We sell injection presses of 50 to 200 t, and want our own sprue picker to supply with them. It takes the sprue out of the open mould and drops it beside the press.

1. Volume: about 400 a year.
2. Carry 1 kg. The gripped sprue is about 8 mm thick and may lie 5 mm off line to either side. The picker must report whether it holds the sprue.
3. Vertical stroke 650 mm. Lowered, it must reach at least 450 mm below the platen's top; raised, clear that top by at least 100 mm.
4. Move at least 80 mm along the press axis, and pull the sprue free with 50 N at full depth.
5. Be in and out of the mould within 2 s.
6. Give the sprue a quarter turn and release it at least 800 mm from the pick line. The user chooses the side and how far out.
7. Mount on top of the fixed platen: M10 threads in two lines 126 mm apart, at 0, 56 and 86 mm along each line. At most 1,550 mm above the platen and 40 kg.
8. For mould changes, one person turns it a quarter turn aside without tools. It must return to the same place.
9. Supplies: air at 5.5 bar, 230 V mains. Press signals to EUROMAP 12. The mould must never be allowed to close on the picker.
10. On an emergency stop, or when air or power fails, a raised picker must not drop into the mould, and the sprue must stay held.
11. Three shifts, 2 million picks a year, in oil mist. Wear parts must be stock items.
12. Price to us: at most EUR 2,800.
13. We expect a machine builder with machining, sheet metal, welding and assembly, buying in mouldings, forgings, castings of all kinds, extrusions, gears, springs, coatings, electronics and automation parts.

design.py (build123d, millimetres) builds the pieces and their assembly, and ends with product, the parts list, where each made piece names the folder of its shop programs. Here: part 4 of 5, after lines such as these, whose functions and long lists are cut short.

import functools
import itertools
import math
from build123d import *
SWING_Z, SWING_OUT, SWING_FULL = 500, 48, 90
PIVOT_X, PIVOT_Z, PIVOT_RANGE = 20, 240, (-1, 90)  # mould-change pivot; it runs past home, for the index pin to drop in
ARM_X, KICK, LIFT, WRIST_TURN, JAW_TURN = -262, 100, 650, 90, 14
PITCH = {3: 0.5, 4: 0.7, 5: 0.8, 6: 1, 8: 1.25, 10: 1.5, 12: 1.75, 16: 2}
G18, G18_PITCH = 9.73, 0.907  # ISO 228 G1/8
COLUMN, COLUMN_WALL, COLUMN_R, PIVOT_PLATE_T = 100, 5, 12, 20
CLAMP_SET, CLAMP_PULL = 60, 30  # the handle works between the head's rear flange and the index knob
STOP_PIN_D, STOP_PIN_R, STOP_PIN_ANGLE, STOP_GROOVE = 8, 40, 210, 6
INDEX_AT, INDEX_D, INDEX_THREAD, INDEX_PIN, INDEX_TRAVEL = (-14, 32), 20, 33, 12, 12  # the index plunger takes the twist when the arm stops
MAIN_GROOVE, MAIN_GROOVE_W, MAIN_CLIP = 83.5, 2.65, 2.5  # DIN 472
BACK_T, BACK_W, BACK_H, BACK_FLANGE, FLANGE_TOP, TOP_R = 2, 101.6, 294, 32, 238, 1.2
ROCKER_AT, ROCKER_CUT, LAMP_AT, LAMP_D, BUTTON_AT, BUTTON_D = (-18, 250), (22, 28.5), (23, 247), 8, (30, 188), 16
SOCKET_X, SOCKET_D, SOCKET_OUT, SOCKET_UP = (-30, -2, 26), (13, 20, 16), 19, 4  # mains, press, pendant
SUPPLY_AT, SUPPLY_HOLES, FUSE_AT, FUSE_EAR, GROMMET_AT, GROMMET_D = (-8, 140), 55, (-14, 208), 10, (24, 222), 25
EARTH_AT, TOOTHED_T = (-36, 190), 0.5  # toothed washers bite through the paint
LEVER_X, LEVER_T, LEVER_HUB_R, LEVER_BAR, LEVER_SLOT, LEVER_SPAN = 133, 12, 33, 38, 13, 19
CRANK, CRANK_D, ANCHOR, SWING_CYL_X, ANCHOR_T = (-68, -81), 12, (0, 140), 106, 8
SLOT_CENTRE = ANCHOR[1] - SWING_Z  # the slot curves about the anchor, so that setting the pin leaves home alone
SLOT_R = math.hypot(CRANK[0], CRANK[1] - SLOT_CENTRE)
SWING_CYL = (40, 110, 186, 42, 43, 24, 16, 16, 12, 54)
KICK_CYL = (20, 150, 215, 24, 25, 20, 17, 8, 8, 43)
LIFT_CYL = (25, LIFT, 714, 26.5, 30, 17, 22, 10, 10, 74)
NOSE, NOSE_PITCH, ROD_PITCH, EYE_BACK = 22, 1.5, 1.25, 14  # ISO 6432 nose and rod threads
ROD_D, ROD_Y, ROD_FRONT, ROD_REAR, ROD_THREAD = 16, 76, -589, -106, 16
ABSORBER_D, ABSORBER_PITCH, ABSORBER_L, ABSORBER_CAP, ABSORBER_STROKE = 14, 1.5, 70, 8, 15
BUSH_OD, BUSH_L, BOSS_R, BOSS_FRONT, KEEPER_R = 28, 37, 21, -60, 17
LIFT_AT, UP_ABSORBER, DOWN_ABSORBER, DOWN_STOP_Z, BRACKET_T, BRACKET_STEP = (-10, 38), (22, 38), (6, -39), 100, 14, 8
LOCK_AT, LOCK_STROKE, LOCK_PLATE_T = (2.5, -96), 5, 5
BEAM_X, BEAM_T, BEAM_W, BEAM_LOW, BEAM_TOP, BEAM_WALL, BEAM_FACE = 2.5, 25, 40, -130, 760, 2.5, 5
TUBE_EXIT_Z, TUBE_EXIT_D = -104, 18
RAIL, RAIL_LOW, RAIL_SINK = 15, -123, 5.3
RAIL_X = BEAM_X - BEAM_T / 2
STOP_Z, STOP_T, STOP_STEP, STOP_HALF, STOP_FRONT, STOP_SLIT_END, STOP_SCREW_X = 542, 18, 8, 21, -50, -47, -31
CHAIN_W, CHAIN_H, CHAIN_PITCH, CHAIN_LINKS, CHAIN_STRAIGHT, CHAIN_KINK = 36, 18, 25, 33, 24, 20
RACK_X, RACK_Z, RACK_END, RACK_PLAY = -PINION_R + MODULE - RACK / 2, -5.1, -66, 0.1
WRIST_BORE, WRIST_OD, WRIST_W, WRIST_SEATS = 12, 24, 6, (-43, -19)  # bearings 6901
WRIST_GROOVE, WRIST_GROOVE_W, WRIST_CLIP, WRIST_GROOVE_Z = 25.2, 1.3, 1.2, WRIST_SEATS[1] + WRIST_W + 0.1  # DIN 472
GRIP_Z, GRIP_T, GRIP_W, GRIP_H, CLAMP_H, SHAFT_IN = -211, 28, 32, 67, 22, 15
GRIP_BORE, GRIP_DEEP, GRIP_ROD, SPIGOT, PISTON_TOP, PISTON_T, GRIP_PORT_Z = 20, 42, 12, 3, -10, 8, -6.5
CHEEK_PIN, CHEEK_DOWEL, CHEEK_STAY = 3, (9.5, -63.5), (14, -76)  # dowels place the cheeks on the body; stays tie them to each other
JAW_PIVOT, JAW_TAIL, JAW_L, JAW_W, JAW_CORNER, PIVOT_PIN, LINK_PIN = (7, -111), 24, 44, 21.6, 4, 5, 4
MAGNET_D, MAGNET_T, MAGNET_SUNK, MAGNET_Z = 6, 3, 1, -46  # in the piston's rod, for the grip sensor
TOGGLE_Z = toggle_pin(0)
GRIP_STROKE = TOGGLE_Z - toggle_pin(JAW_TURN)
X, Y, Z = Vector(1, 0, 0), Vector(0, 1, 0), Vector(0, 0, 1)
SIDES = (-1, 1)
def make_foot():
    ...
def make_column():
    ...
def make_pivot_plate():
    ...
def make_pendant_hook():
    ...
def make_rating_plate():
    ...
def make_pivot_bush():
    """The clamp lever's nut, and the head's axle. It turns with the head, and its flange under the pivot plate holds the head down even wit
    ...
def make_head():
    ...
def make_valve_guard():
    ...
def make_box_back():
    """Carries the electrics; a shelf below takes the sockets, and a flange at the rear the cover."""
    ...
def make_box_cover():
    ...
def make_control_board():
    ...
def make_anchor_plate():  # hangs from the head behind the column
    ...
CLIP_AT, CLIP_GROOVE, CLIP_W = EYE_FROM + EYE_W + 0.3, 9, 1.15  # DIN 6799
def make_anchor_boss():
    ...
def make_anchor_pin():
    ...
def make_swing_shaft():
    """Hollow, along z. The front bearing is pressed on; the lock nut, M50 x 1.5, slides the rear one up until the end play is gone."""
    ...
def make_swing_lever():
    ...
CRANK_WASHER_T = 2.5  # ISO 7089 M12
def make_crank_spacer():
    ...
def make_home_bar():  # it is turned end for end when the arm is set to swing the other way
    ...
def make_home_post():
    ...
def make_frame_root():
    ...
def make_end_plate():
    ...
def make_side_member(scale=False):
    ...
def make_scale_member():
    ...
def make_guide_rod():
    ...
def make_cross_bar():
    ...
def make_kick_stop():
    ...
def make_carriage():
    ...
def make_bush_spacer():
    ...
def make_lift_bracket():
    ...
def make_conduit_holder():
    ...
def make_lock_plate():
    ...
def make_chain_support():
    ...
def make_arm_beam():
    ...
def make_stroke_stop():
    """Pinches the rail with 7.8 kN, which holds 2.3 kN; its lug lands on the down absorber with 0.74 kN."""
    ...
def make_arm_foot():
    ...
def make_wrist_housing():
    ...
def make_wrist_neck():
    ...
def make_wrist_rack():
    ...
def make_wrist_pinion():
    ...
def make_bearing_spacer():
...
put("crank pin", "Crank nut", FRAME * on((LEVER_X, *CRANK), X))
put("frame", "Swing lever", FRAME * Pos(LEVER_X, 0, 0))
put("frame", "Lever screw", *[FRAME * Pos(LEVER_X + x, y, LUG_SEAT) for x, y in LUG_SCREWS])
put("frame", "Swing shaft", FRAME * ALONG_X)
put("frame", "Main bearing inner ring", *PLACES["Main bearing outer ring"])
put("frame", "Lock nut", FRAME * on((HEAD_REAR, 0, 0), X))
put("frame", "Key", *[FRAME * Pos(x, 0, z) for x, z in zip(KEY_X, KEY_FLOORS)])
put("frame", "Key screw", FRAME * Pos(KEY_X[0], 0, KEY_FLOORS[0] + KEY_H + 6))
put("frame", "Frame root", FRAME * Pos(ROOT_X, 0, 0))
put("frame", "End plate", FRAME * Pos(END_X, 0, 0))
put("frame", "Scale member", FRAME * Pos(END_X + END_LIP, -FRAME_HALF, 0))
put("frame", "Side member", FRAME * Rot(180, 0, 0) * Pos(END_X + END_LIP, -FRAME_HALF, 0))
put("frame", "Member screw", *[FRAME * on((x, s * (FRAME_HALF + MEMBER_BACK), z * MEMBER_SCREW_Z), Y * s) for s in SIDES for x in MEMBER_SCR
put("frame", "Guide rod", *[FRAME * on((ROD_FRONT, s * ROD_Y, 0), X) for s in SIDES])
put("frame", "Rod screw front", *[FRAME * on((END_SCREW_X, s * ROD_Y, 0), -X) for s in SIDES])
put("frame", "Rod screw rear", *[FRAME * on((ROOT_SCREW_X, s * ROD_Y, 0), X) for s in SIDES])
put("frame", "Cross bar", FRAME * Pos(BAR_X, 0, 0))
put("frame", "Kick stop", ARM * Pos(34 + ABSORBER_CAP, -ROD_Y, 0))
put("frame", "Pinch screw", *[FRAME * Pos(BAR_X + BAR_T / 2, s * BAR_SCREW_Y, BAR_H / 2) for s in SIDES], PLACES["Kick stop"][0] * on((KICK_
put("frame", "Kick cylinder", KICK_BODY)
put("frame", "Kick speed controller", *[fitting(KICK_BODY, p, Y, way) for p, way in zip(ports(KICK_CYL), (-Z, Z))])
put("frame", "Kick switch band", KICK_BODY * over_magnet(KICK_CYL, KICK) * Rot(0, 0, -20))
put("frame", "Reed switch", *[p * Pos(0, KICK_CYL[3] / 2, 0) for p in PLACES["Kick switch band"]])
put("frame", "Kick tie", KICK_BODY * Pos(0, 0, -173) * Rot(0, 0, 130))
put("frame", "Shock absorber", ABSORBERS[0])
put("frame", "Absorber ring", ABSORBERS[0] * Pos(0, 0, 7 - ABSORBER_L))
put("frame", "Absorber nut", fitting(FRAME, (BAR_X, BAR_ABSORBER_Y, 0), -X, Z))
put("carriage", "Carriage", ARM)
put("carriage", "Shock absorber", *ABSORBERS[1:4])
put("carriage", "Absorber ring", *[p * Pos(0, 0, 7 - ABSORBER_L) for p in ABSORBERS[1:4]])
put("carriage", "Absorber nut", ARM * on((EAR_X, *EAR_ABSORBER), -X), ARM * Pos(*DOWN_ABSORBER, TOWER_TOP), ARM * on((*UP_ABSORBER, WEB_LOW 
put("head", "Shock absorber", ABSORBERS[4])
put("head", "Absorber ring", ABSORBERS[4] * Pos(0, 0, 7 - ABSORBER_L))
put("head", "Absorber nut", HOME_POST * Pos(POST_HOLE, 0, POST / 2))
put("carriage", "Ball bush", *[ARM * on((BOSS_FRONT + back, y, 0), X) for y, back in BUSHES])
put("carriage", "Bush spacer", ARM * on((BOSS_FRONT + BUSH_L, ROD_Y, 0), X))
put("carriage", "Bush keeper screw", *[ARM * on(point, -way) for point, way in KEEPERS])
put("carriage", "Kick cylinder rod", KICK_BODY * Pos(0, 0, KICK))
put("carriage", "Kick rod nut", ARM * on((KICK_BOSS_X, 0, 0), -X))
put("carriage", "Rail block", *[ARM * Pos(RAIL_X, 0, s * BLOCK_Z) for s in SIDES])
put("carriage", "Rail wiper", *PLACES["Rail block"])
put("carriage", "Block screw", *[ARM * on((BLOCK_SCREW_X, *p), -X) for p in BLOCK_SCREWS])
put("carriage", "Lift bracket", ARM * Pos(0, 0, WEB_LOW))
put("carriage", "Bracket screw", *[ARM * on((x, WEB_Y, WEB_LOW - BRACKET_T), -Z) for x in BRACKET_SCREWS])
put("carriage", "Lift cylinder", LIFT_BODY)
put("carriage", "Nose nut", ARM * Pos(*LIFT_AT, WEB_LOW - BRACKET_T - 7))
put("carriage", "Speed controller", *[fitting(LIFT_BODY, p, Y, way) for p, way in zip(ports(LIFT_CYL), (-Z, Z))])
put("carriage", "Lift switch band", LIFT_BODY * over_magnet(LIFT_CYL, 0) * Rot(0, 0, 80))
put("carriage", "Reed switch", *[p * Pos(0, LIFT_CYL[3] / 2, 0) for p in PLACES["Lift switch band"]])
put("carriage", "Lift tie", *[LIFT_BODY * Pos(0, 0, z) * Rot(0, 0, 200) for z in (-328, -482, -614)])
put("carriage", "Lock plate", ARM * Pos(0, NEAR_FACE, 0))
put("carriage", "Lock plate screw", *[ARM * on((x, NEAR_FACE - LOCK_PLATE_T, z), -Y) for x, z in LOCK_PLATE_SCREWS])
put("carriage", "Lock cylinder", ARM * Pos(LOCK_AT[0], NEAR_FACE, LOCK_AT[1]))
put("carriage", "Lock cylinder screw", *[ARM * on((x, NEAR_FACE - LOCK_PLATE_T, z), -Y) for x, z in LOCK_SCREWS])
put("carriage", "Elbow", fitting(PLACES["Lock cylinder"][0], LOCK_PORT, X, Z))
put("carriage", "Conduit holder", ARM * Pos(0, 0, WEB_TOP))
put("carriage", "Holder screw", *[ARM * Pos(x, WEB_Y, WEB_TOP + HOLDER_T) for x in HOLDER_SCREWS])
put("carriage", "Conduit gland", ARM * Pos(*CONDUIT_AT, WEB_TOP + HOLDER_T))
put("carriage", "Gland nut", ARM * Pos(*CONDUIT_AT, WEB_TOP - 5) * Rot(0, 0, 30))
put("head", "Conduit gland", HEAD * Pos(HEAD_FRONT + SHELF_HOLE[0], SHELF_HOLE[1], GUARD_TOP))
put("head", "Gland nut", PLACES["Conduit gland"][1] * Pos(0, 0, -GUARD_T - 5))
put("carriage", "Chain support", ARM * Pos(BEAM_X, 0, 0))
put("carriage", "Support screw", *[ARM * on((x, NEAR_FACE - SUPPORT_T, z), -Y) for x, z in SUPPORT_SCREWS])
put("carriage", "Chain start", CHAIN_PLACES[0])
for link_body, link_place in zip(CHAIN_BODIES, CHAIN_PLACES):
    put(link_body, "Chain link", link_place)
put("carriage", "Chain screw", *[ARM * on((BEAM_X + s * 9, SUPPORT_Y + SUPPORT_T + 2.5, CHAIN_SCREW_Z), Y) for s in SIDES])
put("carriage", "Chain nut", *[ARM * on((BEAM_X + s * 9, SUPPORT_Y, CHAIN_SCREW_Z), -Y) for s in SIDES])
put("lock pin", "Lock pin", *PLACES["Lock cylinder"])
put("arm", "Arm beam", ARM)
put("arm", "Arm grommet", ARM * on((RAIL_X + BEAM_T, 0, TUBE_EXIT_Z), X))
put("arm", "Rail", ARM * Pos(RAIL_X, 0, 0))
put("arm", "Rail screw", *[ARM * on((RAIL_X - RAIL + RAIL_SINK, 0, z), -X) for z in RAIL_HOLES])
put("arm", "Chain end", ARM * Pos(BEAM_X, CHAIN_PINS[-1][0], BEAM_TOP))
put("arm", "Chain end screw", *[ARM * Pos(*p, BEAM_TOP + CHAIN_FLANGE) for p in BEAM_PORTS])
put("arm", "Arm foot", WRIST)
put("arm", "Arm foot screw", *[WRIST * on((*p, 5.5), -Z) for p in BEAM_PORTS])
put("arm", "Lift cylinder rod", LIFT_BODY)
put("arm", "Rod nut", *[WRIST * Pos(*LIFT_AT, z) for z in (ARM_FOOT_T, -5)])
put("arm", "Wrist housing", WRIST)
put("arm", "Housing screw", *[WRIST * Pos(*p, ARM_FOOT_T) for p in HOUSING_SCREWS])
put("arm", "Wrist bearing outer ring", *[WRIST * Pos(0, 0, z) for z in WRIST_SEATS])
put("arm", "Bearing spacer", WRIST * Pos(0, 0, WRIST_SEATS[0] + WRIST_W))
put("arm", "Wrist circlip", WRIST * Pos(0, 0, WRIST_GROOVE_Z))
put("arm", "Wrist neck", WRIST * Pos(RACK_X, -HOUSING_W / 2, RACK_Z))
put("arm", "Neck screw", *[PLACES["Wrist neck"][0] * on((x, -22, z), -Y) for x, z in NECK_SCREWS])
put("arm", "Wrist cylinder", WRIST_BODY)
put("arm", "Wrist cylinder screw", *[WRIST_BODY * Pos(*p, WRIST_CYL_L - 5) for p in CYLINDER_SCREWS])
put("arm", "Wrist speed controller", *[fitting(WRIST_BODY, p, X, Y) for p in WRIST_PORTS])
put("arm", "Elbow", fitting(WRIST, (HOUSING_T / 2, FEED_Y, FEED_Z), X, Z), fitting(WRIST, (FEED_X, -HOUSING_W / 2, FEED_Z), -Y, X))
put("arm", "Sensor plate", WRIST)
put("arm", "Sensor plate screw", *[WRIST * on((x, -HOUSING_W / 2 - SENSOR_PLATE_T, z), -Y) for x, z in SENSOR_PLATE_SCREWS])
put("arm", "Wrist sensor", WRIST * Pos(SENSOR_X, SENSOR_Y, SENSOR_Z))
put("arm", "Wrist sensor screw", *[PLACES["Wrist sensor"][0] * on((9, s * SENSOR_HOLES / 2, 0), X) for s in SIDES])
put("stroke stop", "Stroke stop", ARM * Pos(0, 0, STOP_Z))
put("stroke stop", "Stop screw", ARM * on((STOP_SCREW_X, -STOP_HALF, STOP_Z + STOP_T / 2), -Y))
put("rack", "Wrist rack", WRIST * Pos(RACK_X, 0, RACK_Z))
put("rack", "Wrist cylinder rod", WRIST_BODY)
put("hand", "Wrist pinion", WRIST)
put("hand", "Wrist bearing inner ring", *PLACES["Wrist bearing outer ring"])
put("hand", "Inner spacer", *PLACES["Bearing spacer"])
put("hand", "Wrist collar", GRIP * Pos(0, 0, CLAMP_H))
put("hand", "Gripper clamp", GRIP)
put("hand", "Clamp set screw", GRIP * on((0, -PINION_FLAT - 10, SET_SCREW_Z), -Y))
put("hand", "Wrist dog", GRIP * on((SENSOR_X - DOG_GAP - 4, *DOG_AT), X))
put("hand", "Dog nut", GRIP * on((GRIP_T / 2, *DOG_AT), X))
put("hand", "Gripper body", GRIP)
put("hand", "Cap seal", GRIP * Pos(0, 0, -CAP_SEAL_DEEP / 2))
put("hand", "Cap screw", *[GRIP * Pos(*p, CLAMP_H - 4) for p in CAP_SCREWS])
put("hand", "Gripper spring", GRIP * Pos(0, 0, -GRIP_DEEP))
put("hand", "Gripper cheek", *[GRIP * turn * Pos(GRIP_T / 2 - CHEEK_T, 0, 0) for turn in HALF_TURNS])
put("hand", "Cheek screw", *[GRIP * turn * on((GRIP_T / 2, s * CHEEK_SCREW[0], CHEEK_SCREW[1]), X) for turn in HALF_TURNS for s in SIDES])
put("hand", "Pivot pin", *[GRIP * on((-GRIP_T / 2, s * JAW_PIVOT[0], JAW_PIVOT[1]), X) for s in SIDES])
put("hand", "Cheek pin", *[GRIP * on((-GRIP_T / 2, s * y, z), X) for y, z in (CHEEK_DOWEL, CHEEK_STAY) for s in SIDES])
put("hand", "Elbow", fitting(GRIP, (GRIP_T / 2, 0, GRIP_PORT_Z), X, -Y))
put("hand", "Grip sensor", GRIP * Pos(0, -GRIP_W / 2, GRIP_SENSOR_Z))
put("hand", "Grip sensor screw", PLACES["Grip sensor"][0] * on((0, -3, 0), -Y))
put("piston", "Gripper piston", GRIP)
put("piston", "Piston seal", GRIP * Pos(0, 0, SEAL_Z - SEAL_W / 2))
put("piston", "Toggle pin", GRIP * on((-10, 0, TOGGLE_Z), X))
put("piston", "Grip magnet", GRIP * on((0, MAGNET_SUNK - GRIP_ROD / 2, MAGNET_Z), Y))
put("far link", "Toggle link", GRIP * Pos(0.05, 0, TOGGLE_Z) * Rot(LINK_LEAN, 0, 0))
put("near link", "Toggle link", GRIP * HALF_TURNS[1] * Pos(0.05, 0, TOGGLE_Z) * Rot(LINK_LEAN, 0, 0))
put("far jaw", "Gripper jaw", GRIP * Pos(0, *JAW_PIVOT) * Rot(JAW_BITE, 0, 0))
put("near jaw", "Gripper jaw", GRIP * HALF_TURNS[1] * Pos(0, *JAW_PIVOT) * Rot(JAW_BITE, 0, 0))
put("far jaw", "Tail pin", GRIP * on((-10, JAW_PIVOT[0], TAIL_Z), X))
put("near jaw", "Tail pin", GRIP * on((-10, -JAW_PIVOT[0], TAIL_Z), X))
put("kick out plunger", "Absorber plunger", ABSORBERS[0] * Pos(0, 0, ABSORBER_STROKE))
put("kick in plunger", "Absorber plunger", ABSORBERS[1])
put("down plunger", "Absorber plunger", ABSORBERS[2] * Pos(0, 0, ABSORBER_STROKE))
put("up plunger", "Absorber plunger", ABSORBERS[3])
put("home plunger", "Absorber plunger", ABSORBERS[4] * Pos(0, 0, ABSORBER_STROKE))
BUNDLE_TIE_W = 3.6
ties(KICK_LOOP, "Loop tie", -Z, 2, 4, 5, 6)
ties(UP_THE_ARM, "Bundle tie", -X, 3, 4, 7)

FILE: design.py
# ---------------------------------------------------------------- bill of materials
STEEL, SHEET, FREE_STEEL = "mild steel S235", "steel DC01", "free-cutting steel 11SMnPb30"
# The foundry delivers the castings solution treated and aged, as A356-T6
CAST, PLATE, STRONG_PLATE, EXTRUDED, BARREL = "aluminium A356", "aluminium 6061-T6", "aluminium 7075-T6", "aluminium 6063-T6", "stainless steel 304 and aluminium"
WHITE, ANODISED, DARK_STEEL, BLACK, RED = "#e4e6ec paint", "anodised aluminium", "blackened steel", "black plastic", "#8c1f24 plastic"
MAIN_BEARING = "deep groove ball bearing 6010-2RS, 50 x 80 x 16, 22 kN"
VALVE = "pneumatic solenoid valve 5/3, G1/8, 24 V DC, closed middle, two 1 W pilot coils in one head"
PLUNGER = "index plunger M20x1.5, pin 12, travel 12, with rest position"
ROCKER = "mains switch KCD4 with red rocker, 2-pole, 16 A, 230 V"
SWING_CYLINDER = "round air cylinder 40 x 110, adjustable air cushions, bushed rear eye, magnetic piston, 754 N at 6 bar"
KICK_CYLINDER = "round air cylinder 20 x 150, magnetic piston, 188 N at 6 bar"
LIFT_CYLINDER = "round air cylinder 25 x 650, magnetic piston, 295 N at 6 bar"
WRIST_CYLINDER = "compact air cylinder 20 x 20, adjustable stroke, 188 N at 6 bar"
LOCK_CYLINDER = "compact air cylinder 12 x 5, single-acting, spring out, 26 to 20 N"
ROD_EYE = "rod end PHS12, M12 x 1.25, bore 12, 19 kN"
ABSORBER = "shock absorber M14 x 1.5, 15 stroke, adjustable, spring return"
CHAIN = "cable chain 15 x 28, pitch 25, 33 links with end brackets"
GUIDE = "profile rail and carriage 15, standard, 882 long, two blocks, 11.4 kN"


def threads(part):
    found = [{"male": h["male"], "d": h["thread"], "pitch": h["pitch"], "from": h["at"], "to": h["at"] + h["way"] * h["long"]} for h in part.holes if "thread" in h]
    return {"threads": found} if found else {}


def made(folder, part, material, finish, **more):
    return {"folder": folder, "material": material, "finish": finish, **threads(part), **more}


def bought(part, name, material, finish, grams, **more):
    return {"bought": name, "material": material, "finish": finish, "grams": grams, **threads(part), **more}


def standard(name, finish=None):
    return {"bought": name, **({"finish": finish} if finish else {})}


def fits(*features):
    """Each feature: a point of it, its fit about the drawn size, and its position tolerance if it has one."""
    return {"general": "ISO 2768-mK", "features": [dict(zip(("at", "size", "position"), feature)) for feature in features]}


def joint(name, kind, parent, child, at, axis, span=None, **more):
    return {"name": name, "type": kind, "on": parent, "moves": child, "at": at, "axis": axis, **({"range": list(span)} if span else {}), **more}


STROKE_SET = STOP_Z + STOP_STEP - DOWN_STOP_Z  # the stroke with the stop where it is clamped; slid to the top it gives LIFT
CRANK_SET = math.degrees(math.asin(-CRANK[0] / SLOT_R))
SWING_SET, CRANK_IN = 62, 7.9  # the swing with the crank pin where it is clamped; so far along its slot it gives SWING_FULL, and past the middle the arm swings the other way
BUFFERS = (("kick out", "frame", "Carriage-1"), ("kick in", "carriage", "Kick stop-1"), ("down", "carriage", "Stroke stop-1"), ("up", "carriage", "Arm foot-1"), ("home", "head", "Swing lever-1"))
BANDS = ("Swing switch band", "Kick switch band", "Lift switch band")


def stroke(down):
    """The arm's run to its stop or back, with the chain rolling along."""
    levels = range(0, STROKE_SET + 1, 2 * CHAIN_PITCH)
    return [{"move": {"base pivot": 0, "lift": lift, **{CHAIN_BODIES[k]: chain_bends(lift)[k + 1] - chain_bends(0)[k + 1] for k in ROLLING}}, "seconds": 0.06, "steady": True} for lift in (levels[1:] if down else levels[-2::-1])]


if __name__ == "__main__":
    assembly = Compound(children=[
        *copies("Foot", make_foot()),  # Foot
        *copies("Column", make_column()),  # Column
        *copies("Pivot plate", make_pivot_plate()),  # Pivot plate
        *copies("Pendant hook", make_pendant_hook()),  # Pendant hook
        *copies("Rating plate", make_rating_plate()),  # Rating plate
        *copies("Clamp washer", make_ring(17, 30, 3)),  # Clamp washer
        *copies("Clamp lever", make_clamp_lever()),  # Clamp lever
        *copies("Head", make_head()),  # Head
        *copies("Pivot bush", make_pivot_bush()),  # Pivot bush
        *copies("Pivot keeper screw", make_dog_screw(6, 12)),  # Pivot keeper screw
        *copies("Pivot stop pin", make_ring(0, STOP_PIN_D, 20)),  # Pivot stop pin
        *copies("Index plunger", make_index_body()),  # Index plunger
        *copies("Index nut", make_nut(INDEX_D, 24, 3, 1.5)),  # Index nut
        *copies("Index pin", make_index_pin()),  # Index pin
        *copies("Main circlip", make_clip(72, MAIN_GROOVE, MAIN_CLIP, 16)),  # Main circlip
        *copies("Main bearing outer ring", make_main_ring(False)),  # Main bearing outer ring
        *copies("Anchor plate", make_anchor_plate()),  # Anchor plate
        *copies("Anchor screw", make_countersunk_screw(8, 20)),  # Anchor screw
        *copies("Anchor boss", make_anchor_boss()),  # Anchor boss
        *copies("Anchor pin", make_anchor_pin()),  # Anchor pin
        *copies("Anchor clip", make_clip(CLIP_GROOVE, 18.5, 1.1, 7.6)),  # Anchor clip
        *copies("Home bar", make_home_bar()),  # Home bar
        *copies("Home post", make_home_post()),  # Home post
        *copies("Home bar screw", make_cap_screw(8, 25)),  # Home bar screw
        *copies("Valve guard", make_valve_guard()),  # Valve guard
        *copies("Guard screw", make_cap_screw(5, 10)),  # Guard screw
        *copies("Manifold", make_manifold()),  # Manifold
        *copies("Manifold screw", make_cap_screw(5, 30)),  # Manifold screw
        *copies("Valve", make_valve()),  # Valve
        *copies("Valve coil", make_valve_coil()),  # Valve coil
        *copies("Valve tee", make_elbow(G18, 4, False, 6)),  # Valve tee
        *copies("Valve screw", make_cap_screw(3, 35)),  # Valve screw
        *copies("Valve fitting 6", make_straight_fitting(6)),  # Valve fitting 6
        *copies("Valve fitting 4", make_straight_fitting(4)),  # Valve fitting 4
        *copies("Grip check valve", make_check_valve()),  # Grip check valve
        *copies("Silencer", make_straight_fitting(0)),  # Silencer
        *copies("Supply elbow", make_elbow(G18, 8)),  # Supply elbow
        *copies("Filter regulator", make_regulator()),  # Filter regulator
        *copies("Regulator screw", make_cap_screw(5, 10)),  # Regulator screw
        *copies("Nipple", make_nipple()),  # Nipple
        *copies("Dump valve", make_dump_valve()),  # Dump valve
        *copies("Dump valve screw", make_cap_screw(5, 10)),  # Dump valve screw
        *copies("Supply tee", make_elbow(G18, 4, False, 8)),  # Supply tee
        *copies("Box back", make_box_back()),  # Box back
        *copies("Box screw", make_cap_screw(5, 10)),  # Box screw
        *copies("Box cover", make_box_cover()),  # Box cover
        *copies("Toothed washer", make_ring(4.3, 8, TOOTHED_T)),  # Toothed washer
        *copies("Cover screw", make_button_screw(4, 6)),  # Cover screw
        *copies("Clinch nut", make_clinch_nut()),  # Clinch nut
        *copies("Grommet", make_grommet(GROMMET_D, 19, 31, BACK_T)),  # Grommet
        *copies("Mains fuse", make_fuse_block()),  # Mains fuse
        *copies("Fuse screw", make_button_screw(3, 8)),  # Fuse screw
        *copies("Fuse nut", make_nut(3, 5.5, 2.4)),  # Fuse nut
        *copies("Power supply", make_supply()),  # Power supply
        *copies("Supply screw", make_button_screw(3, 4)),  # Supply screw
        *copies("Earth screw", make_button_screw(4, 8)),  # Earth screw
        *copies("Earth nut", make_nut(4, 7, 3.2)),  # Earth nut
        *copies("Standoff", make_ring(3, 4.2, 12)),  # Standoff
        *copies("Control board", make_control_board()),  # Control board
        *copies("Board screw", make_button_screw(3, 6)),  # Board screw
        *copies("Mains socket", make_socket(SOCKET_D[0], 3, 0)),  # Mains socket
        *copies("Mains socket nut", make_nut(SOCKET_D[0], 17, 3, 1)),  # Mains socket nut
        *copies("Press socket", make_socket(SOCKET_D[1], 15, -BACK_T - 2.5)),  # Press socket
        *copies("Press socket nut", make_nut(SOCKET_D[1], 23, 3, 1)),  # Press socket nut
        *copies("Pendant socket", make_socket(SOCKET_D[2], 8, -BACK_T - 2.5)),  # Pendant socket
        *copies("Panel nut", make_nut(16, 19, 2.5, 1)),  # Panel nut
        *copies("Power switch", make_rocker_case()),  # Power switch
        *copies("Power switch rocker", make_rocker()),  # Power switch rocker
        *copies("Stop button", make_panel_part(BUTTON_D, 1, 21, 12, 24)),  # Stop button
        *copies("Pilot lamp", make_panel_part(LAMP_D, 0.75, 10, 2.5, 18)),  # Pilot lamp
        *copies("Lamp nut", make_nut(LAMP_D, 10, 2, 0.75)),  # Lamp nut
        *copies("Buzzer", make_sounder()),  # Buzzer
        *copies("Buzzer screw", make_button_screw(3, 6)),  # Buzzer screw
        *copies("Buzzer nut", make_nut(3, 5.5, 2.4)),  # Buzzer nut
        *copies("Swing cylinder", make_cylinder_body(SWING_CYL, True)),  # Swing cylinder
        *copies("Swing switch band", make_switch_band(SWING_CYL[3])),  # Swing switch band
        *copies("Reed switch", make_reed_switch()),  # Reed switch
        *copies("Speed controller", make_elbow(G18, 6, True)),  # Speed controller
        *copies("Swing cylinder rod", make_cylinder_rod(SWING_CYL)),  # Swing cylinder rod
        *copies("Swing rod nut", make_nut(12, 18, 6, ROD_PITCH)),  # Swing rod nut
        *copies("Rod nut", make_nut(10, 16, 5, ROD_PITCH)),  # Rod nut
        *copies("Rod end", make_rod_end()),  # Rod end
        *copies("Rod end ball", make_rod_end_ball()),  # Rod end ball
        *copies("Crank bolt", make_cap_screw(CRANK_D, 50)),  # Crank bolt
        *copies("Crank spacer", make_crank_spacer()),  # Crank spacer
        *copies("Crank washer", make_ring(13, 24, CRANK_WASHER_T)),  # Crank washer
        *copies("Crank nut", make_flange_nut()),  # Crank nut
        *copies("Swing lever", make_swing_lever()),  # Swing lever
        *copies("Lever screw", make_cap_screw(6, 25)),  # Lever screw
        *copies("Swing shaft", make_swing_shaft()),  # Swing shaft
        *copies("Main bearing inner ring", make_main_ring(True)),  # Main bearing inner ring
        *copies("Lock nut", make_lock_nut()),  # Lock nut
        *copies("Key", make_key()),  # Key
        *copies("Key screw", make_set_screw(6, 6)),  # Key screw
        *copies("Frame root", make_frame_root()),  # Frame root
        *copies("End plate", make_end_plate()),  # End plate
        *copies("Scale member", make_scale_member()),  # Scale member
        *copies("Side member", make_side_member()),  # Side member
        *copies("Member screw", make_cap_screw(6, 16)),  # Member screw
        *copies("Guide rod", make_guide_rod()),  # Guide rod
        *copies("Rod screw front", make_cap_screw(8, 20)),  # Rod screw front
        *copies("Rod screw rear", make_cap_screw(8, 25)),  # Rod screw rear
        *copies("Cross bar", make_cross_bar()),  # Cross bar
        *copies("Kick stop", make_kick_stop()),  # Kick stop
        *copies("Pinch screw", make_cap_screw(6, 25)),  # Pinch screw
        *copies("Kick cylinder", make_cylinder_body(KICK_CYL)),  # Kick cylinder
        *copies("Kick speed controller", make_elbow(G18, 4, True)),  # Kick speed controller
        *copies("Kick switch band", make_switch_band(KICK_CYL[3])),  # Kick switch band
        *copies("Kick tie", make_tie(KICK_CYL[3], 4)),  # Kick tie
        *copies("Loop tie", make_tie(8.4, BUNDLE_TIE_W)),  # Loop tie
        *copies("Bundle tie", make_tie(10.6, BUNDLE_TIE_W)),  # Bundle tie
        *copies("Shock absorber", make_absorber()),  # Shock absorber
        *copies("Absorber ring", make_ring(9, 12, 7)),  # Absorber ring
        *copies("Absorber nut", make_nut(ABSORBER_D, 17, 6, ABSORBER_PITCH)),  # Absorber nut
        *copies("Carriage", make_carriage()),  # Carriage
        *copies("Ball bush", make_ring(ROD_D + 0.02, BUSH_OD, BUSH_L)),  # Ball bush
        *copies("Bush spacer", make_bush_spacer()),  # Bush spacer
        *copies("Bush keeper screw", make_button_screw(4, 6)),  # Bush keeper screw
        *copies("Kick cylinder rod", make_cylinder_rod(KICK_CYL)),  # Kick cylinder rod
        *copies("Kick rod nut", make_nut(8, 13, 4)),  # Kick rod nut
        *copies("Rail block", make_rail_block()),  # Rail block
        *copies("Rail wiper", make_rail_wiper()),  # Rail wiper
        *copies("Block screw", make_cap_screw(4, 12)),  # Block screw
        *copies("Lift bracket", make_lift_bracket()),  # Lift bracket
        *copies("Bracket screw", make_cap_screw(6, 25)),  # Bracket screw
        *copies("Lift cylinder", make_cylinder_body(LIFT_CYL)),  # Lift cylinder
        *copies("Nose nut", make_nut(NOSE, 27, 7, NOSE_PITCH)),  # Nose nut
        *copies("Lift switch band", make_switch_band(LIFT_CYL[3])),  # Lift switch band
        *copies("Lift tie", make_tie(LIFT_CYL[3], 5)),  # Lift tie
        *copies("Lock plate", make_lock_plate()),  # Lock plate
        *copies("Lock plate screw", make_button_screw(5, 12)),  # Lock plate screw
        *copies("Lock cylinder", make_lock_cylinder()),  # Lock cylinder
        *copies("Lock cylinder screw", make_cap_screw(4, 12)),  # Lock cylinder screw
        *copies("Elbow", make_elbow(5, 4)),  # Elbow
        *copies("Conduit holder", make_conduit_holder()),  # Conduit holder
        *copies("Holder screw", make_cap_screw(5, 10)),  # Holder screw
        *copies("Conduit gland", make_conduit_gland()),  # Conduit gland
        *copies("Gland nut", make_nut(25, 30, 5, 1.5)),  # Gland nut
        *copies("Chain support", make_chain_support()),  # Chain support
        *copies("Support screw", make_cap_screw(5, 10)),  # Support screw
        *copies("Chain start", make_chain_start()),  # Chain start
        *copies("Chain link", make_chain_link()),  # Chain link
        *copies("Chain screw", make_button_screw(5, 12)),  # Chain screw
        *copies("Chain nut", make_nylon_nut()),  # Chain nut
        *copies("Lock pin", make_lock_pin()),  # Lock pin
        *copies("Arm beam", make_arm_beam()),  # Arm beam
        *copies("Arm grommet", make_grommet(TUBE_EXIT_D, 15, 22, BEAM_WALL)),  # Arm grommet
        *copies("Rail", make_rail()),  # Rail
        *copies("Rail screw", make_cap_screw(4, 16)),  # Rail screw
        *copies("Chain end", make_chain_end()),  # Chain end
        *copies("Chain end screw", make_cap_screw(5, 16)),  # Chain end screw
        *copies("Arm foot", make_arm_foot()),  # Arm foot
        *copies("Arm foot screw", make_cap_screw(5, 16)),  # Arm foot screw
        *copies("Lift cylinder rod", make_cylinder_rod(LIFT_CYL)),  # Lift cylinder rod
        *copies("Wrist housing", make_wrist_housing()),  # Wrist housing
        *copies("Housing screw", make_cap_screw(6, 20)),  # Housing screw
        *copies("Wrist bearing outer ring", make_outer_ring(WRIST_BORE, WRIST_OD, WRIST_W)),  # Wrist bearing outer ring
        *copies("Bearing spacer", make_bearing_spacer()),  # Bearing spacer
        *copies("Wrist circlip", make_clip(20, WRIST_GROOVE, WRIST_CLIP, 6)),  # Wrist circlip
        *copies("Wrist neck", make_wrist_neck()),  # Wrist neck
        *copies("Neck screw", make_cap_screw(4, 30)),  # Neck screw
        *copies("Wrist cylinder", make_wrist_cylinder()),  # Wrist cylinder
        *copies("Wrist cylinder screw", make_cap_screw(4, 45)),  # Wrist cylinder screw
        *copies("Wrist speed controller", make_elbow(5, 4, True)),  # Wrist speed controller
        *copies("Sensor plate", make_sensor_plate()),  # Sensor plate
        *copies("Sensor plate screw", make_cap_screw(4, 8)),  # Sensor plate screw
        *copies("Wrist sensor", make_wrist_sensor()),  # Wrist sensor
        *copies("Wrist sensor screw", make_cap_screw(3, 12)),  # Wrist sensor screw
        *copies("Stroke stop", make_stroke_stop()),  # Stroke stop
        *copies("Stop screw", make_cap_screw(8, 40)),  # Stop screw
        *copies("Wrist rack", make_wrist_rack()),  # Wrist rack
        *copies("Wrist cylinder rod", make_wrist_cylinder_rod()),  # Wrist cylinder rod
        *copies("Wrist pinion", make_wrist_pinion()),  # Wrist pinion
        *copies("Wrist bearing inner ring", make_inner_ring(WRIST_BORE, WRIST_OD, WRIST_W)),  # Wrist bearing inner ring
        *copies("Inner spacer", make_inner_spacer()),  # Inner spacer
        *copies("Wrist collar", make_wrist_collar()),  # Wrist collar
        *copies("Gripper clamp", make_gripper_clamp()),  # Gripper clamp
        *copies("Clamp set screw", make_set_screw(6, 10)),  # Clamp set screw
        *copies("Wrist dog", make_cap_screw(4, 12)),  # Wrist dog
        *copies("Dog nut", make_nut(4, 7, 3.2)),  # Dog nut
        *copies("Gripper body", make_gripper_body()),  # Gripper body
        *copies("Cap seal", make_o_ring(21, 1.5)),  # Cap seal
        *copies("Cap screw", make_cap_screw(3, 25)),  # Cap screw
        *copies("Gripper spring", make_gripper_spring()),  # Gripper spring
        *copies("Gripper cheek", make_gripper_cheek()),  # Gripper cheek
        *copies("Cheek screw", make_button_screw(4, 12)),  # Cheek screw
        *copies("Pivot pin", make_ring(0, PIVOT_PIN, GRIP_T)),  # Pivot pin
        *copies("Cheek pin", make_ring(0, CHEEK_PIN, GRIP_T)),  # Cheek pin
        *copies("Grip sensor", make_grip_sensor()),  # Grip sensor
        *copies("Grip sensor screw", make_cap_screw(3, 8)),  # Grip sensor screw
        *copies("Gripper piston", make_gripper_piston()),  # Gripper piston
        *copies("Piston seal", make_lip_seal()),  # Piston seal
        *copies("Toggle pin", make_ring(0, LINK_PIN, 20)),  # Toggle pin
        *copies("Grip magnet", make_ring(0, MAGNET_D, MAGNET_T)),  # Grip magnet
        *copies("Toggle link", make_toggle_link()),  # Toggle link
        *copies("Gripper jaw", make_gripper_jaw()),  # Gripper jaw
        *copies("Tail pin", make_ring(0, LINK_PIN, 20)),  # Tail pin
        *copies("Absorber plunger", make_absorber_plunger()),  # Absorber plunger
    ])

    product = {
        "name": "Pneumatic swing-arm sprue picker robot",
        "yearly": 400,
        "pieces": {
            "Foot": made("foot", make_foot(), STEEL, WHITE),
            "Column": made("column", make_column(), STEEL, WHITE),
            "Pivot plate": made("pivot_plate", make_pivot_plate(), STEEL, WHITE),
            "Pendant hook": made("pendant_hook", make_pendant_hook(), STEEL, WHITE),
            "Rating plate": made("rating_plate", make_rating_plate(), "aluminium 5052-H32", "#5a6c9e paint"),
            "Clamp washer": standard("ISO7089 M16"),
            "Clamp lever": bought(make_clamp_lever(), "ratchet clamping lever M16 x 40", "zinc and steel", BLACK, 310),
            "Head": made("head", make_head(), CAST, WHITE),
            "Pivot bush": made("pivot_bush", make_pivot_bush(), FREE_STEEL, DARK_STEEL),
            "Pivot keeper screw": bought(make_dog_screw(6, 12), "set screw with dog point ISO 4028 M6 x 12, with locking patch", "steel", DARK_STEEL, 1.7),
            "Pivot stop pin": standard("ISO2338 8x20"),
            "Index plunger": bought(make_index_body(), PLUNGER, "steel", "zinc steel", 70),
            "Index nut": bought(make_nut(INDEX_D, 24, 3, 1.5), "hex lock nut M20x1.5, 24 across flats, 3 high", "steel", "zinc steel", 4),
            "Index pin": bought(make_index_pin(), PLUNGER, "steel pin, blackened, with a PA6 knob", BLACK, 65),
            "Main circlip": bought(make_clip(72, MAIN_GROOVE, MAIN_CLIP, 16), "internal circlip DIN 472 80 x 2.5", "spring steel", DARK_STEEL, 22, flexible=True),
            "Main bearing outer ring": bought(make_main_ring(False), MAIN_BEARING, "bearing steel", "ground steel", 140),
            "Anchor plate": made("anchor_plate", make_anchor_plate(), STEEL, WHITE),
            "Anchor screw": standard("ISO10642 M8x20", DARK_STEEL),
            "Anchor boss": made("anchor_boss", make_anchor_boss(), STEEL, WHITE),
            "Anchor pin": bought(make_anchor_pin(), "hinge pin 12 x 45, hardened and ground, with a groove for a DIN 6799 clip", "hardened shaft steel", "ground steel", 39),
            "Anchor clip": standard("DIN6799 9"),
            "Home bar": made("home_bar", make_home_bar(), STEEL, WHITE),
            "Home post": made("home_post", make_home_post(), PLATE, ANODISED),
            "Home bar screw": standard("ISO4762 M8x25", DARK_STEEL),
            "Valve guard": made("valve_guard", make_valve_guard(), SHEET, WHITE),
            "Guard screw": standard("ISO4762 M5x10", DARK_STEEL),
            "Manifold": bought(make_manifold(), "valve manifold, 4 stations, G1/8", "aluminium", "aluminium", 370),
            "Manifold screw": standard("ISO4762 M5x30", DARK_STEEL),
            "Valve": bought(make_valve(), VALVE, "aluminium", "aluminium", 58),
            "Valve coil": bought(make_valve_coil(), VALVE, "PA6 over copper", BLACK, 63),
            "Valve tee": bought(make_elbow(G18, 4, False, 6), "push-in run tee G1/8, 6 mm tube, branch reduced to 4 mm", "brass and PBT", "nickel", 16),
            "Valve screw": standard("ISO4762 M3x35", DARK_STEEL),
            "Valve fitting 6": bought(make_straight_fitting(6), "push-in fitting G1/8, 6 mm tube", "brass", "nickel", 9),
            "Valve fitting 4": bought(make_straight_fitting(4), "push-in fitting G1/8, 4 mm tube", "brass", "nickel", 9),
            "Grip check valve": bought(make_check_valve(), "pilot-operated check valve G1/8, 4 mm tubes, with a button that vents its outlet", "brass and PBT", "nickel", 32),
            "Silencer": bought(make_straight_fitting(0), "sintered silencer G1/8", "bronze", "brass", 8),
            "Supply elbow": bought(make_elbow(G18, 8), "push-in elbow G1/8, 8 mm tube", "brass and PBT", "nickel", 14),
            "Filter regulator": bought(make_regulator(), "air filter-regulator G1/8 with gauge and bracket, 0.05 to 0.85 MPa", "aluminium and PC", BLACK, 260),
            "Regulator screw": standard("ISO4762 M5x10", DARK_STEEL),
            "Nipple": bought(make_nipple(), "double nipple G1/8", "brass", "nickel", 9),
            "Dump valve": bought(make_dump_valve(), "pneumatic solenoid valve 3/2, G1/8, 24 V DC, closed at rest, with soft start, 2.5 W", "aluminium and PA6", "aluminium", 160),
            "Dump valve screw": standard("ISO4762 M5x10", DARK_STEEL),
            "Supply tee": bought(make_elbow(G18, 4, False, 8), "push-in run tee G1/8, 8 mm tube, branch reduced to 4 mm", "brass and PBT", "nickel", 18),
            "Box back": made("box_back", make_box_back(), SHEET, WHITE),
            "Box screw": standard("ISO4762 M5x10", DARK_STEEL),
            "Box cover": made("box_cover", make_box_cover(), SHEET, WHITE),
            "Toothed washer": bought(make_ring(4.3, 8, TOOTHED_T), "toothed lock washer DIN 6798 A 4.3", "spring steel", "zinc steel", 0.2),
            "Cover screw": standard("ISO7380 M4x6", DARK_STEEL),
            "Clinch nut": standard("CLINCH M4"),
            "Grommet": bought(make_grommet(GROMMET_D, 19, 31, BACK_T), "rubber grommet for a 25 mm hole, 25 x 19, 2 mm panel", "rubber", "black rubber", 3),
            "Mains fuse": bought(make_fuse_block(), "fused terminal block with a 5 x 20 fuse, T 1 A 250 V", "PA6", BLACK, 9),
            "Fuse screw": standard("ISO7380 M3x8", "zinc steel"),
            "Fuse nut": standard("ISO4032 M3"),
            "Power supply": bought(make_supply(), "enclosed power supply 230 V to 24 V 25 W, 1.1 A, with input fuse, 78 x 51 x 28", "aluminium", "aluminium", 170),
            "Supply screw": standard("ISO7380 M3x4", DARK_STEEL),
            "Earth screw": standard("ISO7380 M4x8", "zinc steel"),
            "Earth nut": standard("ISO4032 M4"),
            "Standoff": standard("STANDOFF M3x12"),
            "Control board": made("control_board", make_control_board(), "FR4", "green"),
            "Board screw": standard("ISO7380 M3x6", DARK_STEEL),
            "Mains socket": bought(make_socket(SOCKET_D[0], 3, 0), "insulated circular connector SP13, 3 pins, mains inlet 250 V 13 A", "PA6", BLACK, 6),
            "Mains socket nut": bought(make_nut(SOCKET_D[0], 17, 3, 1), "panel nut M13 x 1", "PA6", BLACK, 1),
            "Press socket": bought(make_socket(SOCKET_D[1], 15, -BACK_T - 2.5), "circular connector GX20, 15 pins, press interlock", "zinc", "nickel", 15),
            "Press socket nut": bought(make_nut(SOCKET_D[1], 23, 3, 1), "hex lock nut M20x1, 23 across flats, 3 high", "brass", "nickel", 4),
            "Pendant socket": bought(make_socket(SOCKET_D[2], 8, -BACK_T - 2.5), "circular connector GX16, 8 pins, hand pendant with emergency stop", "zinc", "nickel", 9),
            "Panel nut": bought(make_nut(16, 19, 2.5, 1), "hex lock nut M16x1, 19 across flats, 2.5 high", "brass", "nickel", 3),
            "Power switch": bought(make_rocker_case(), ROCKER, "PA6", BLACK, 12),
            "Power switch rocker": bought(make_rocker(), ROCKER, "PC", RED, 2),
            "Stop button": bought(make_panel_part(BUTTON_D, 1, 21, 12, 24), "stop push button 16 mm, red, latching, 2 NC, 24 V 3 A", "PA6", RED, 12),
            "Pilot lamp": bought(make_panel_part(LAMP_D, 0.75, 10, 2.5, 18), "LED pilot lamp 8 mm, 24 V", "PA6", BLACK, 3),
            "Lamp nut": bought(make_nut(LAMP_D, 10, 2, 0.75), "panel nut M8 x 0.75", "brass", "nickel", 0.6),
            "Buzzer": bought(make_sounder(), "panel buzzer 24 V 30 mA, 56 x 56", "ABS", BLACK, 22),
            "Buzzer screw": standard("ISO7380 M3x6", "zinc steel"),
            "Buzzer nut": standard("ISO4032 M3"),
            "Swing cylinder": bought(make_cylinder_body(SWING_CYL, True), SWING_CYLINDER, BARREL, "aluminium", 540),
            "Swing switch band": bought(make_switch_band(SWING_CYL[3]), "switch band for a 40 bore", "PA6", BLACK, 1, flexible=True),
            "Reed switch": bought(make_reed_switch(), "reed position switch 24 V with LED", "PA6", BLACK, 4),
            "Speed controller": bought(make_elbow(G18, 6, True), "speed controller G1/8, meter-out, 6 mm tube", "brass and PBT", "nickel", 22),
            "Swing cylinder rod": bought(make_cylinder_rod(SWING_CYL), SWING_CYLINDER, "steel rod, aluminium piston", "chrome", 400),
            "Swing rod nut": standard("ISO4035 M12x1.25"),
            "Rod nut": standard("ISO4035 M10x1.25"),
            "Rod end": bought(make_rod_end(), ROD_EYE, "steel", "zinc steel", 85),
            "Rod end ball": bought(make_rod_end_ball(), ROD_EYE, "bearing steel", "chrome", 26),
            "Crank bolt": standard("ISO4762 M12x50", DARK_STEEL),
            "Crank spacer": made("crank_spacer", make_crank_spacer(), FREE_STEEL, DARK_STEEL),
            "Crank washer": standard("ISO7089 M12"),
            "Crank nut": bought(make_flange_nut(), "serrated flange nut DIN 6923 M12", "steel", "zinc steel", 21),
            "Swing lever": made("swing_lever", make_swing_lever(), CAST, WHITE),
            "Lever screw": standard("ISO4762 M6x25", DARK_STEEL),
            "Swing shaft": made("swing_shaft", make_swing_shaft(), "steel C45", "steel", inside=DARK_STEEL),
            "Main bearing inner ring": bought(make_main_ring(True), MAIN_BEARING, "bearing steel", "ground steel", 120),
            "Lock nut": bought(make_lock_nut(), "self-locking shaft nut KM10, M50 x 1.5", "steel", DARK_STEEL, 140),
            "Key": bought(make_key(), "parallel key DIN 6885 A 8 x 7 x 28", "steel C45", "steel", 12),
            "Key screw": standard("ISO4026 M6x6", DARK_STEEL),
            "Frame root": made("frame_root", make_frame_root(), CAST, WHITE),
            "End plate": made("end_plate", make_end_plate(), CAST, WHITE),
            "Scale member": made("scale_member", make_scale_member(), EXTRUDED, ANODISED),
            "Side member": made("side_member", make_side_member(), EXTRUDED, ANODISED),
            "Member screw": standard("ISO4762 M6x16", DARK_STEEL),
            "Guide rod": bought(make_guide_rod(), "precision shaft 16 h6, hardened, cut to 483, both ends tapped M8 x 16", "hardened shaft steel", "chrome", 745),
            "Rod screw front": standard("ISO4762 M8x20", DARK_STEEL),
            "Rod screw rear": standard("ISO4762 M8x25", DARK_STEEL),
            "Cross bar": made("cross_bar", make_cross_bar(), PLATE, ANODISED),
            "Kick stop": made("kick_stop", make_kick_stop(), PLATE, "#3a3a38 anodised aluminium"),
            "Pinch screw": standard("ISO4762 M6x25", DARK_STEEL),
            "Kick cylinder": bought(make_cylinder_body(KICK_CYL), KICK_CYLINDER, BARREL, "aluminium", 170),
            "Kick speed controller": bought(make_elbow(G18, 4, True), "speed controller G1/8, meter-out, 4 mm tube", "brass and PBT", "nickel", 21),
            "Kick switch band": bought(make_switch_band(KICK_CYL[3]), "switch band for a 20 bore", "PA6", BLACK, 1, flexible=True),
            "Kick tie": bought(make_tie(KICK_CYL[3], 4), "cable tie 4 x 150", "PA6", BLACK, 1, flexible=True),
            "Loop tie": bought(make_tie(8.4, BUNDLE_TIE_W), "cable tie 3.6 x 140", "PA6", BLACK, 0.2, flexible=True),
            "Bundle tie": bought(make_tie(10.6, BUNDLE_TIE_W), "cable tie 3.6 x 140", "PA6", BLACK, 0.2, flexible=True),
            "Shock absorber": bought(make_absorber(), ABSORBER, "steel", DARK_STEEL, 52),
            "Absorber ring": bought(make_ring(9, 12, 7), ABSORBER, "aluminium", "#2a6fb5 paint", 1),
            "Absorber nut": bought(make_nut(ABSORBER_D, 17, 6, ABSORBER_PITCH), "lock nut M14 x 1.5, 17 across flats", "steel", DARK_STEEL, 5),
            "Carriage": made("carriage", make_carriage(), CAST, WHITE),
            "Ball bush": bought(make_ring(ROD_D + 0.02, BUSH_OD, BUSH_L), "linear ball bush 16 x 28 x 37, standard, 774 N running, 1180 N at rest", "bearing steel", "ground steel", 69),
            "Bush spacer": made("bush_spacer", make_bush_spacer(), PLATE, "aluminium"),
            "Bush keeper screw": standard("ISO7380 M4x6", DARK_STEEL),
            "Kick cylinder rod": bought(make_cylinder_rod(KICK_CYL), KICK_CYLINDER, "stainless steel", "chrome", 110),
            "Kick rod nut": standard("ISO4035 M8"),
            "Rail block": bought(make_rail_block(), GUIDE, "bearing steel", "ground steel", 176),
            "Rail wiper": bought(make_rail_wiper(), GUIDE, "NBR on steel", RED, 2),
            "Block screw": standard("ISO4762 M4x12", DARK_STEEL),
            "Lift bracket": made("lift_bracket", make_lift_bracket(), PLATE, ANODISED),
            "Bracket screw": standard("ISO4762 M6x25", DARK_STEEL),

            "Lift cylinder": bought(make_cylinder_body(LIFT_CYL), LIFT_CYLINDER, BARREL, "stainless steel", 480),
            "Nose nut": bought(make_nut(NOSE, 27, 7, NOSE_PITCH), "cylinder nose nut M22 x 1.5", "steel", "zinc steel", 14),
            "Lift switch band": bought(make_switch_band(LIFT_CYL[3]), "switch band for a 25 bore", "PA6", BLACK, 1, flexible=True),
            "Lift tie": bought(make_tie(LIFT_CYL[3], 5), "cable tie 5 x 150", "PA6", BLACK, 1, flexible=True),
            "Lock plate": made("lock_plate", make_lock_plate(), PLATE, ANODISED),
            "Lock plate screw": standard("ISO7380 M5x12", DARK_STEEL),
            "Lock cylinder": bought(make_lock_cylinder(), LOCK_CYLINDER, "aluminium", "dark grey paint", 48),
            "Lock cylinder screw": standard("ISO4762 M4x12", DARK_STEEL),
            "Elbow": bought(make_elbow(5, 4), "push-in elbow M5, 4 mm tube", "brass and PBT", "nickel", 5),
            "Conduit holder": made("conduit_holder", make_conduit_holder(), SHEET, "black paint"),
            "Holder screw": standard("ISO4762 M5x10", DARK_STEEL),
            "Conduit gland": bought(make_conduit_gland(), "conduit gland M25 x 1.5", "PA6", BLACK, 12),
            "Gland nut": bought(make_nut(25, 30, 5, 1.5), "gland nut M25 x 1.5", "PA6", BLACK, 2),
            "Chain support": made("chain_support", make_chain_support(), STEEL, WHITE),
            "Support screw": standard("ISO4762 M5x10", DARK_STEEL),
            "Chain start": bought(make_chain_start(), CHAIN, "PA6", BLACK, 5),
            "Chain link": bought(make_chain_link(), CHAIN, "PA6", BLACK, 5),
            "Chain screw": standard("ISO7380 M5x12", "zinc steel"),
            "Chain nut": standard("ISO7040 M5"),
            "Lock pin": bought(make_lock_pin(), LOCK_CYLINDER, "steel", "chrome", 10),
            "Arm beam": made("arm_beam", make_arm_beam(), EXTRUDED, ANODISED),
            "Arm grommet": bought(make_grommet(TUBE_EXIT_D, 15, 22, BEAM_WALL), "rubber grommet for an 18 mm hole, 18 x 15, 2.5 mm panel", "rubber", "black rubber", 1),
            "Rail": bought(make_rail(), GUIDE, "bearing steel", "ground steel", 1280),
            "Rail screw": standard("ISO4762 M4x16", DARK_STEEL),
            "Chain end": bought(make_chain_end(), CHAIN, "PA6", BLACK, 8),
            "Chain end screw": standard("ISO4762 M5x16", DARK_STEEL),
            "Arm foot": made("arm_foot", make_arm_foot(), PLATE, ANODISED),
            "Arm foot screw": standard("ISO4762 M5x16", DARK_STEEL),
            "Lift cylinder rod": bought(make_cylinder_rod(LIFT_CYL), LIFT_CYLINDER, "stainless steel", "chrome", 500),
            "Wrist housing": made("wrist_housing", make_wrist_housing(), PLATE, ANODISED),
            "Housing screw": standard("ISO4762 M6x20", DARK_STEEL),
            "Wrist bearing outer ring": standard("BEARING 6901"),
            "Bearing spacer": made("bearing_spacer", make_bearing_spacer(), PLATE, "aluminium"),
            "Wrist circlip": bought(make_clip(20, WRIST_GROOVE, WRIST_CLIP, 6), "internal circlip DIN 472 24 x 1.2", "spring steel", DARK_STEEL, 1.5, flexible=True),
            "Wrist neck": made("wrist_neck", make_wrist_neck(), PLATE, ANODISED),
            "Neck screw": standard("ISO4762 M4x30", DARK_STEEL),
            "Wrist cylinder": bought(make_wrist_cylinder(), WRIST_CYLINDER, "aluminium", "aluminium", 140),
            "Wrist cylinder screw": standard("ISO4762 M4x45", DARK_STEEL),
            "Wrist speed controller": bought(make_elbow(5, 4, True), "speed controller M5, meter-out, 4 mm tube", "brass and PBT", "nickel", 8),
            "Sensor plate": made("sensor_plate", make_sensor_plate(), SHEET, "zinc steel"),
            "Sensor plate screw": standard("ISO4762 M4x8", DARK_STEEL),
            "Wrist sensor": bought(make_wrist_sensor(), "inductive proximity sensor 24 V, block", "PBT", "#dfe03a plastic", 14),
            "Wrist sensor screw": standard("ISO4762 M3x12", DARK_STEEL),
            "Stroke stop": made("stroke_stop", make_stroke_stop(), STRONG_PLATE, "#8d8a82 anodised aluminium"),
            "Stop screw": standard("ISO4762 M8x40", DARK_STEEL),
            "Wrist rack": made("wrist_rack", make_wrist_rack(), "steel C45", DARK_STEEL),
            "Wrist cylinder rod": bought(make_wrist_cylinder_rod(), WRIST_CYLINDER, "steel", "chrome", 26),
            "Wrist pinion": made("wrist_pinion", make_wrist_pinion(), "steel C45", DARK_STEEL),
            "Wrist bearing inner ring": standard("BEARING 6901"),
            "Inner spacer": made("inner_spacer", make_inner_spacer(), FREE_STEEL, DARK_STEEL),
            "Wrist collar": made("wrist_collar", make_wrist_collar(), FREE_STEEL, DARK_STEEL),
            "Gripper clamp": made("gripper_clamp", make_gripper_clamp(), PLATE, ANODISED),
            "Clamp set screw": standard("ISO4026 M6x10", DARK_STEEL),
            "Wrist dog": standard("ISO4762 M4x12", DARK_STEEL),
            "Dog nut": standard("ISO4032 M4"),
            "Gripper body": made("gripper_body", make_gripper_body(), PLATE, ANODISED),
            "Cap seal": standard("ORING 21x1.5"),
            "Cap screw": standard("ISO4762 M3x25", DARK_STEEL),
            "Gripper spring": made("gripper_spring", make_gripper_spring(), "spring steel", "steel"),
            "Gripper cheek": made("gripper_cheek", make_gripper_cheek(), "stainless steel 304", "#6b665e steel"),
            "Cheek screw": standard("ISO7380 M4x12", "zinc steel"),
            "Pivot pin": standard("ISO2338 5x28"),
            "Cheek pin": standard("ISO2338 3x28"),
            "Grip sensor": bought(make_grip_sensor(), "magnetic position sensor 24 V, flat", "aluminium", "aluminium", 6),
            "Grip sensor screw": standard("ISO4762 M3x8", DARK_STEEL),
            "Gripper piston": made("gripper_piston", make_gripper_piston(), "stainless steel 303", "stainless steel"),
            "Piston seal": bought(make_lip_seal(), "pneumatic piston lip seal 20 x 14 x 2.25, fitted with lithium grease", "NBR rubber", "black rubber", 0.3),
            "Toggle pin": standard("ISO2338 4x20"),
            "Grip magnet": standard("MAGNET 6x3"),
            "Toggle link": made("toggle_link", make_toggle_link(), "stainless steel 304", "stainless steel"),
            "Gripper jaw": made("gripper_jaw", make_gripper_jaw(), "steel C45", "nickel"),
            "Tail pin": standard("ISO2338 4x20"),
            "Absorber plunger": bought(make_absorber_plunger(), ABSORBER, "steel", DARK_STEEL, 10),
        },
        "bodies": BODIES,
        "stands": False,
        "mounted": ["Foot-1"],  # on the fixed platen, inside the press's guarding: the arm and the swing lever have no guards of their own
        # Screws on the moving links, the kick cylinder's nose and the rack's thread have thread locker, and the gripper's pins retaining compound; neither is listed
        "joins": [
            *[[part, "Column-1", "weld"] for part in ("Foot-1", "Pivot plate-1", "Pendant hook-1")],  # MIG
            ["Rating plate-1", "Column-1", "glue"],  # after coating
            ["Pivot stop pin-1", "Head-1", "press"], ["Swing lever-1", "Swing shaft-1", "clamp"],
            *[[part, "Swing shaft-1", "press"] for part in ("Main bearing inner ring-1", "Frame root-1")],  # the root is shrunk on at 150 C
            ["Anchor boss-1", "Anchor plate-1", "weld"],  # TIG; both are then reamed in one pass
            *[["Anchor pin-1", part, "glue"] for part in ("Anchor boss-1", "Anchor plate-1")],  # retaining compound, which lets go when warmed
            *[[part, "Box back-1", "press"] for part in every("Standoff", "Clinch nut")],
            ["Power switch-1", "Box cover-1", "snap"],
            *[[band, f"{band.split()[0]} cylinder-1", "tie"] for band in every(*BANDS, "Kick tie", "Lift tie")],
            *[[band, switch, "tie"] for band, switch in zip(every(*BANDS), every("Reed switch"))],
            *[["Cross bar-1", part, "clamp"] for part in every("Guide rod")], ["Kick stop-1", "Guide rod-1", "clamp"],
            *[[part, "Wrist pinion-1", "press"] for part in every("Wrist bearing inner ring")],
            *[[pin, cheek, "press"] for pin in every("Pivot pin", "Cheek pin") for cheek in every("Gripper cheek")],
            # The chain's lowest links are hinged like the rest, but never bend within the stroke
            *[[link, before, "linked"] for link, before in zip(every("Chain link")[:ROLLING[0]], every("Chain start", "Chain link"))],
            ["Grip magnet-1", "Gripper piston-1", "glue"], ["Toggle pin-1", "Gripper piston-1", "press"], *[[pin, jaw, "press"] for pin, jaw in zip(every("Tail pin"), every("Gripper jaw"))],
        ],
        "joints": [
            joint("base pivot", "hinge", "pedestal", "head", (PIVOT_X, 0, PIVOT_Z), Z, PIVOT_RANGE, after={"index": INDEX_TRAVEL}, holds_by=["Pivot plate-1", "Head-1"]),
            joint("clamp", "screw", "head", "clamp lever", (PIVOT_X, 0, PIVOT_Z - PIVOT_PLATE_T / 2), Z, (0, CLAMP_PULL), pitch=PITCH[16]),  # one pull of the ratchet handle; it can be screwed right out
            joint("index", "slide", "head", "index pin", INDEX.position, Z, (0, INDEX_TRAVEL), holds_by=["Index plunger-1", "Index pin-1"]),  # its spring and rest are inside
            # The range is that of the side as set; with the crank pin past the slot's middle it is mirrored, and takes up the conduit's slack, which isn't drawn
            joint("swing", "hinge", "head", "frame", (0, 0, SWING_Z), -X, (-SWING_OUT, SWING_FULL - SWING_OUT), after={"swing setting": CRANK_IN}),
            joint("kick", "slide", "frame", "carriage", ARM.position, -X, (0, KICK)),
            joint("lift", "slide", "carriage", "arm", spot(ARM, RAIL_X - RAIL / 2, 0, 0), -W, (0, LIFT), after={"stroke setting": LIFT - STROKE_SET}),
            joint("wrist", "hinge", "arm", "hand", WRIST.position, -W, (0, WRIST_TURN)),
            joint("grip", "slide", "hand", "piston", spot(GRIP, 0, 0, SEAL_Z), -W, (0, GRIP_STROKE)),
            joint("stroke setting", "slide", "arm", "stroke stop", spot(ARM, RAIL_X - RAIL / 2, 0, STOP_Z), W, (-STROKE_SET, LIFT - STROKE_SET), holds_by=["Stroke stop-1", "Rail-1"]),
            joint("swing setting", "hinge", "frame", "crank pin", spot(FRAME, LEVER_X - LEVER_T / 2, 0, SLOT_CENTRE), -X, (CRANK_SET - LEVER_SPAN, CRANK_SET + LEVER_SPAN),
                  after={"swing": -SWING_OUT}, holds_by=["Crank nut-1", "Swing lever-1"]),
            joint("drop lock", "slide", "carriage", "lock pin", PLACES["Lock pin"][0].position, U, (0, LOCK_STROKE)),  # drawn back, as with the air on; its spring sets it
            joint("swing cylinder eye", "hinge", "head", "swing barrel", ANCHOR_AT, X),
            joint("swing cylinder stroke", "slide", "swing barrel", "swing rod", SWING_BODY.position, SWING_WAY, (-SWING_RUN, SWING_CYL[1] - SWING_RUN)),
            joint("rack", "slide", "arm", "rack", spot(WRIST, RACK_X, 0, RACK_Z), U, (0, WRIST_TRAVEL)),
            *[joint(f"{side} jaw", "hinge", "hand", f"{side} jaw", spot(GRIP, 0, s * JAW_PIVOT[0], JAW_PIVOT[1]), X * -s, (0, JAW_TURN)) for s, side in zip(SIDES, ("near", "far"))],
            *[joint(f"{side} link", "hinge", "piston", f"{side} link", spot(GRIP, 0, 0, TOGGLE_Z), X * s, (0, LINK_TURN)) for s, side in zip(SIDES, ("near", "far"))],
            *[joint(f"{name} absorber", "slide", body, f"{name} plunger", p.position, toward(p, Z), (-out, ABSORBER_STROKE - out)) for (name, body, _), p, out in zip(BUFFERS, ABSORBERS, PLUNGERS_OUT)],
            *[joint(CHAIN_BODIES[k], "hinge", CHAIN_BODIES[k + 1], CHAIN_BODIES[k], spot(ARM, BEAM_X, *CHAIN_PINS[k + 1]), X, (-3 - chain_bends(0)[k + 1], 30 - chain_bends(0)[k + 1]), limp=True) for k in ROLLING[::-1]],
        ],
        "loops": [
            {"between": [CHAIN_BODIES[ROLLING[0]], "carriage"], "at": CHAIN_PLACES[ROLLING[0]].position, "axis": X},
            {"between": ["swing rod", "crank pin"], "at": ROD_END.position, "axis": X},  # a ball joint that works in one plane
            *[{"between": [f"{side} link", f"{side} jaw"], "at": spot(GRIP, 0, s * JAW_PIVOT[0], TAIL_Z), "axis": X} for s, side in zip(SIDES, ("near", "far"))],
        ],
        "couples": [{"follows": "rack", "drive": "wrist", "ratio": WRIST_TRAVEL / WRIST_TURN, "between": ["Wrist rack-1", "Wrist pinion-1"]}],
        "followers": [{"joint": f"{name} absorber", "between": [plunger, met], "toward": 1} for (name, _, met), plunger in zip(BUFFERS, every("Absorber plunger"))],
        "stops": [
            *[{"joint": "base pivot", "at": at, "between": ["Pivot stop pin-1", "Pivot plate-1"]} for at in PIVOT_RANGE],
            {"joint": "swing", "at": -SWING_OUT, "between": ["Swing lever-1", "Absorber plunger-5"]},
            *[{"joint": "swing setting", "at": CRANK_SET + s * LEVER_SPAN, "between": ["Crank bolt-1", "Swing lever-1"]} for s in SIDES],
            {"joint": "stroke setting", "at": LIFT - STROKE_SET, "between": ["Stroke stop-1", "Chain end-1"]},
        ],
        "springs": [{"copy": "Gripper spring-1", "from": ["hand", spot(GRIP, 0, 0, -GRIP_DEEP)], "to": ["piston", spot(GRIP, 0, 0, PISTON_TOP - PISTON_T)]}],
        # Forces at 0.55 MPa, before friction. The swing cylinder pushes with 691 N, on an arm of 67 mm at the end of the full swing and 94 mm at the end of the set one.
        # At home it pulls the lever on its stop with 581 N, on an arm of 36 and 85 mm; the ratings are those of the loaded end
        # The frame swings with the arm raised, and is only held while that is run out. The wrist has 145 N on the pinion's 10 mm; the grip has 172 N and the drop lock 47 N, less their springs.
        "drives": [
            {"joint": "swing", "by": ["Swing cylinder-1", "Swing cylinder rod-1"], "rated": 46, "peak": 64, "speed": 150},
            {"joint": "kick", "by": ["Kick cylinder-1", "Kick cylinder rod-1"], "rated": 145, "peak": 172, "speed": 400},
            {"joint": "lift", "by": ["Lift cylinder-1", "Lift cylinder rod-1"], "rated": 226, "peak": 270, "speed": 1500},
            {"joint": "wrist", "by": ["Wrist cylinder-1", "Wrist cylinder rod-1"], "rated": 1.4, "peak": 1.7, "speed": 300},
            {"joint": "grip", "by": ["Gripper body-1", "Gripper piston-1"], "rated": 132, "peak": 145, "speed": 70},
            {"joint": "drop lock", "by": ["Lock cylinder-1", "Lock pin-1"], "rated": 21, "peak": 27, "speed": 100},
        ],
        "tools": [{"on": "Gripper jaw-1", "at": spot(GRIP, 0, 10, JAW_PIVOT[1] - JAW_L + 6), "payload_kg": 1}],
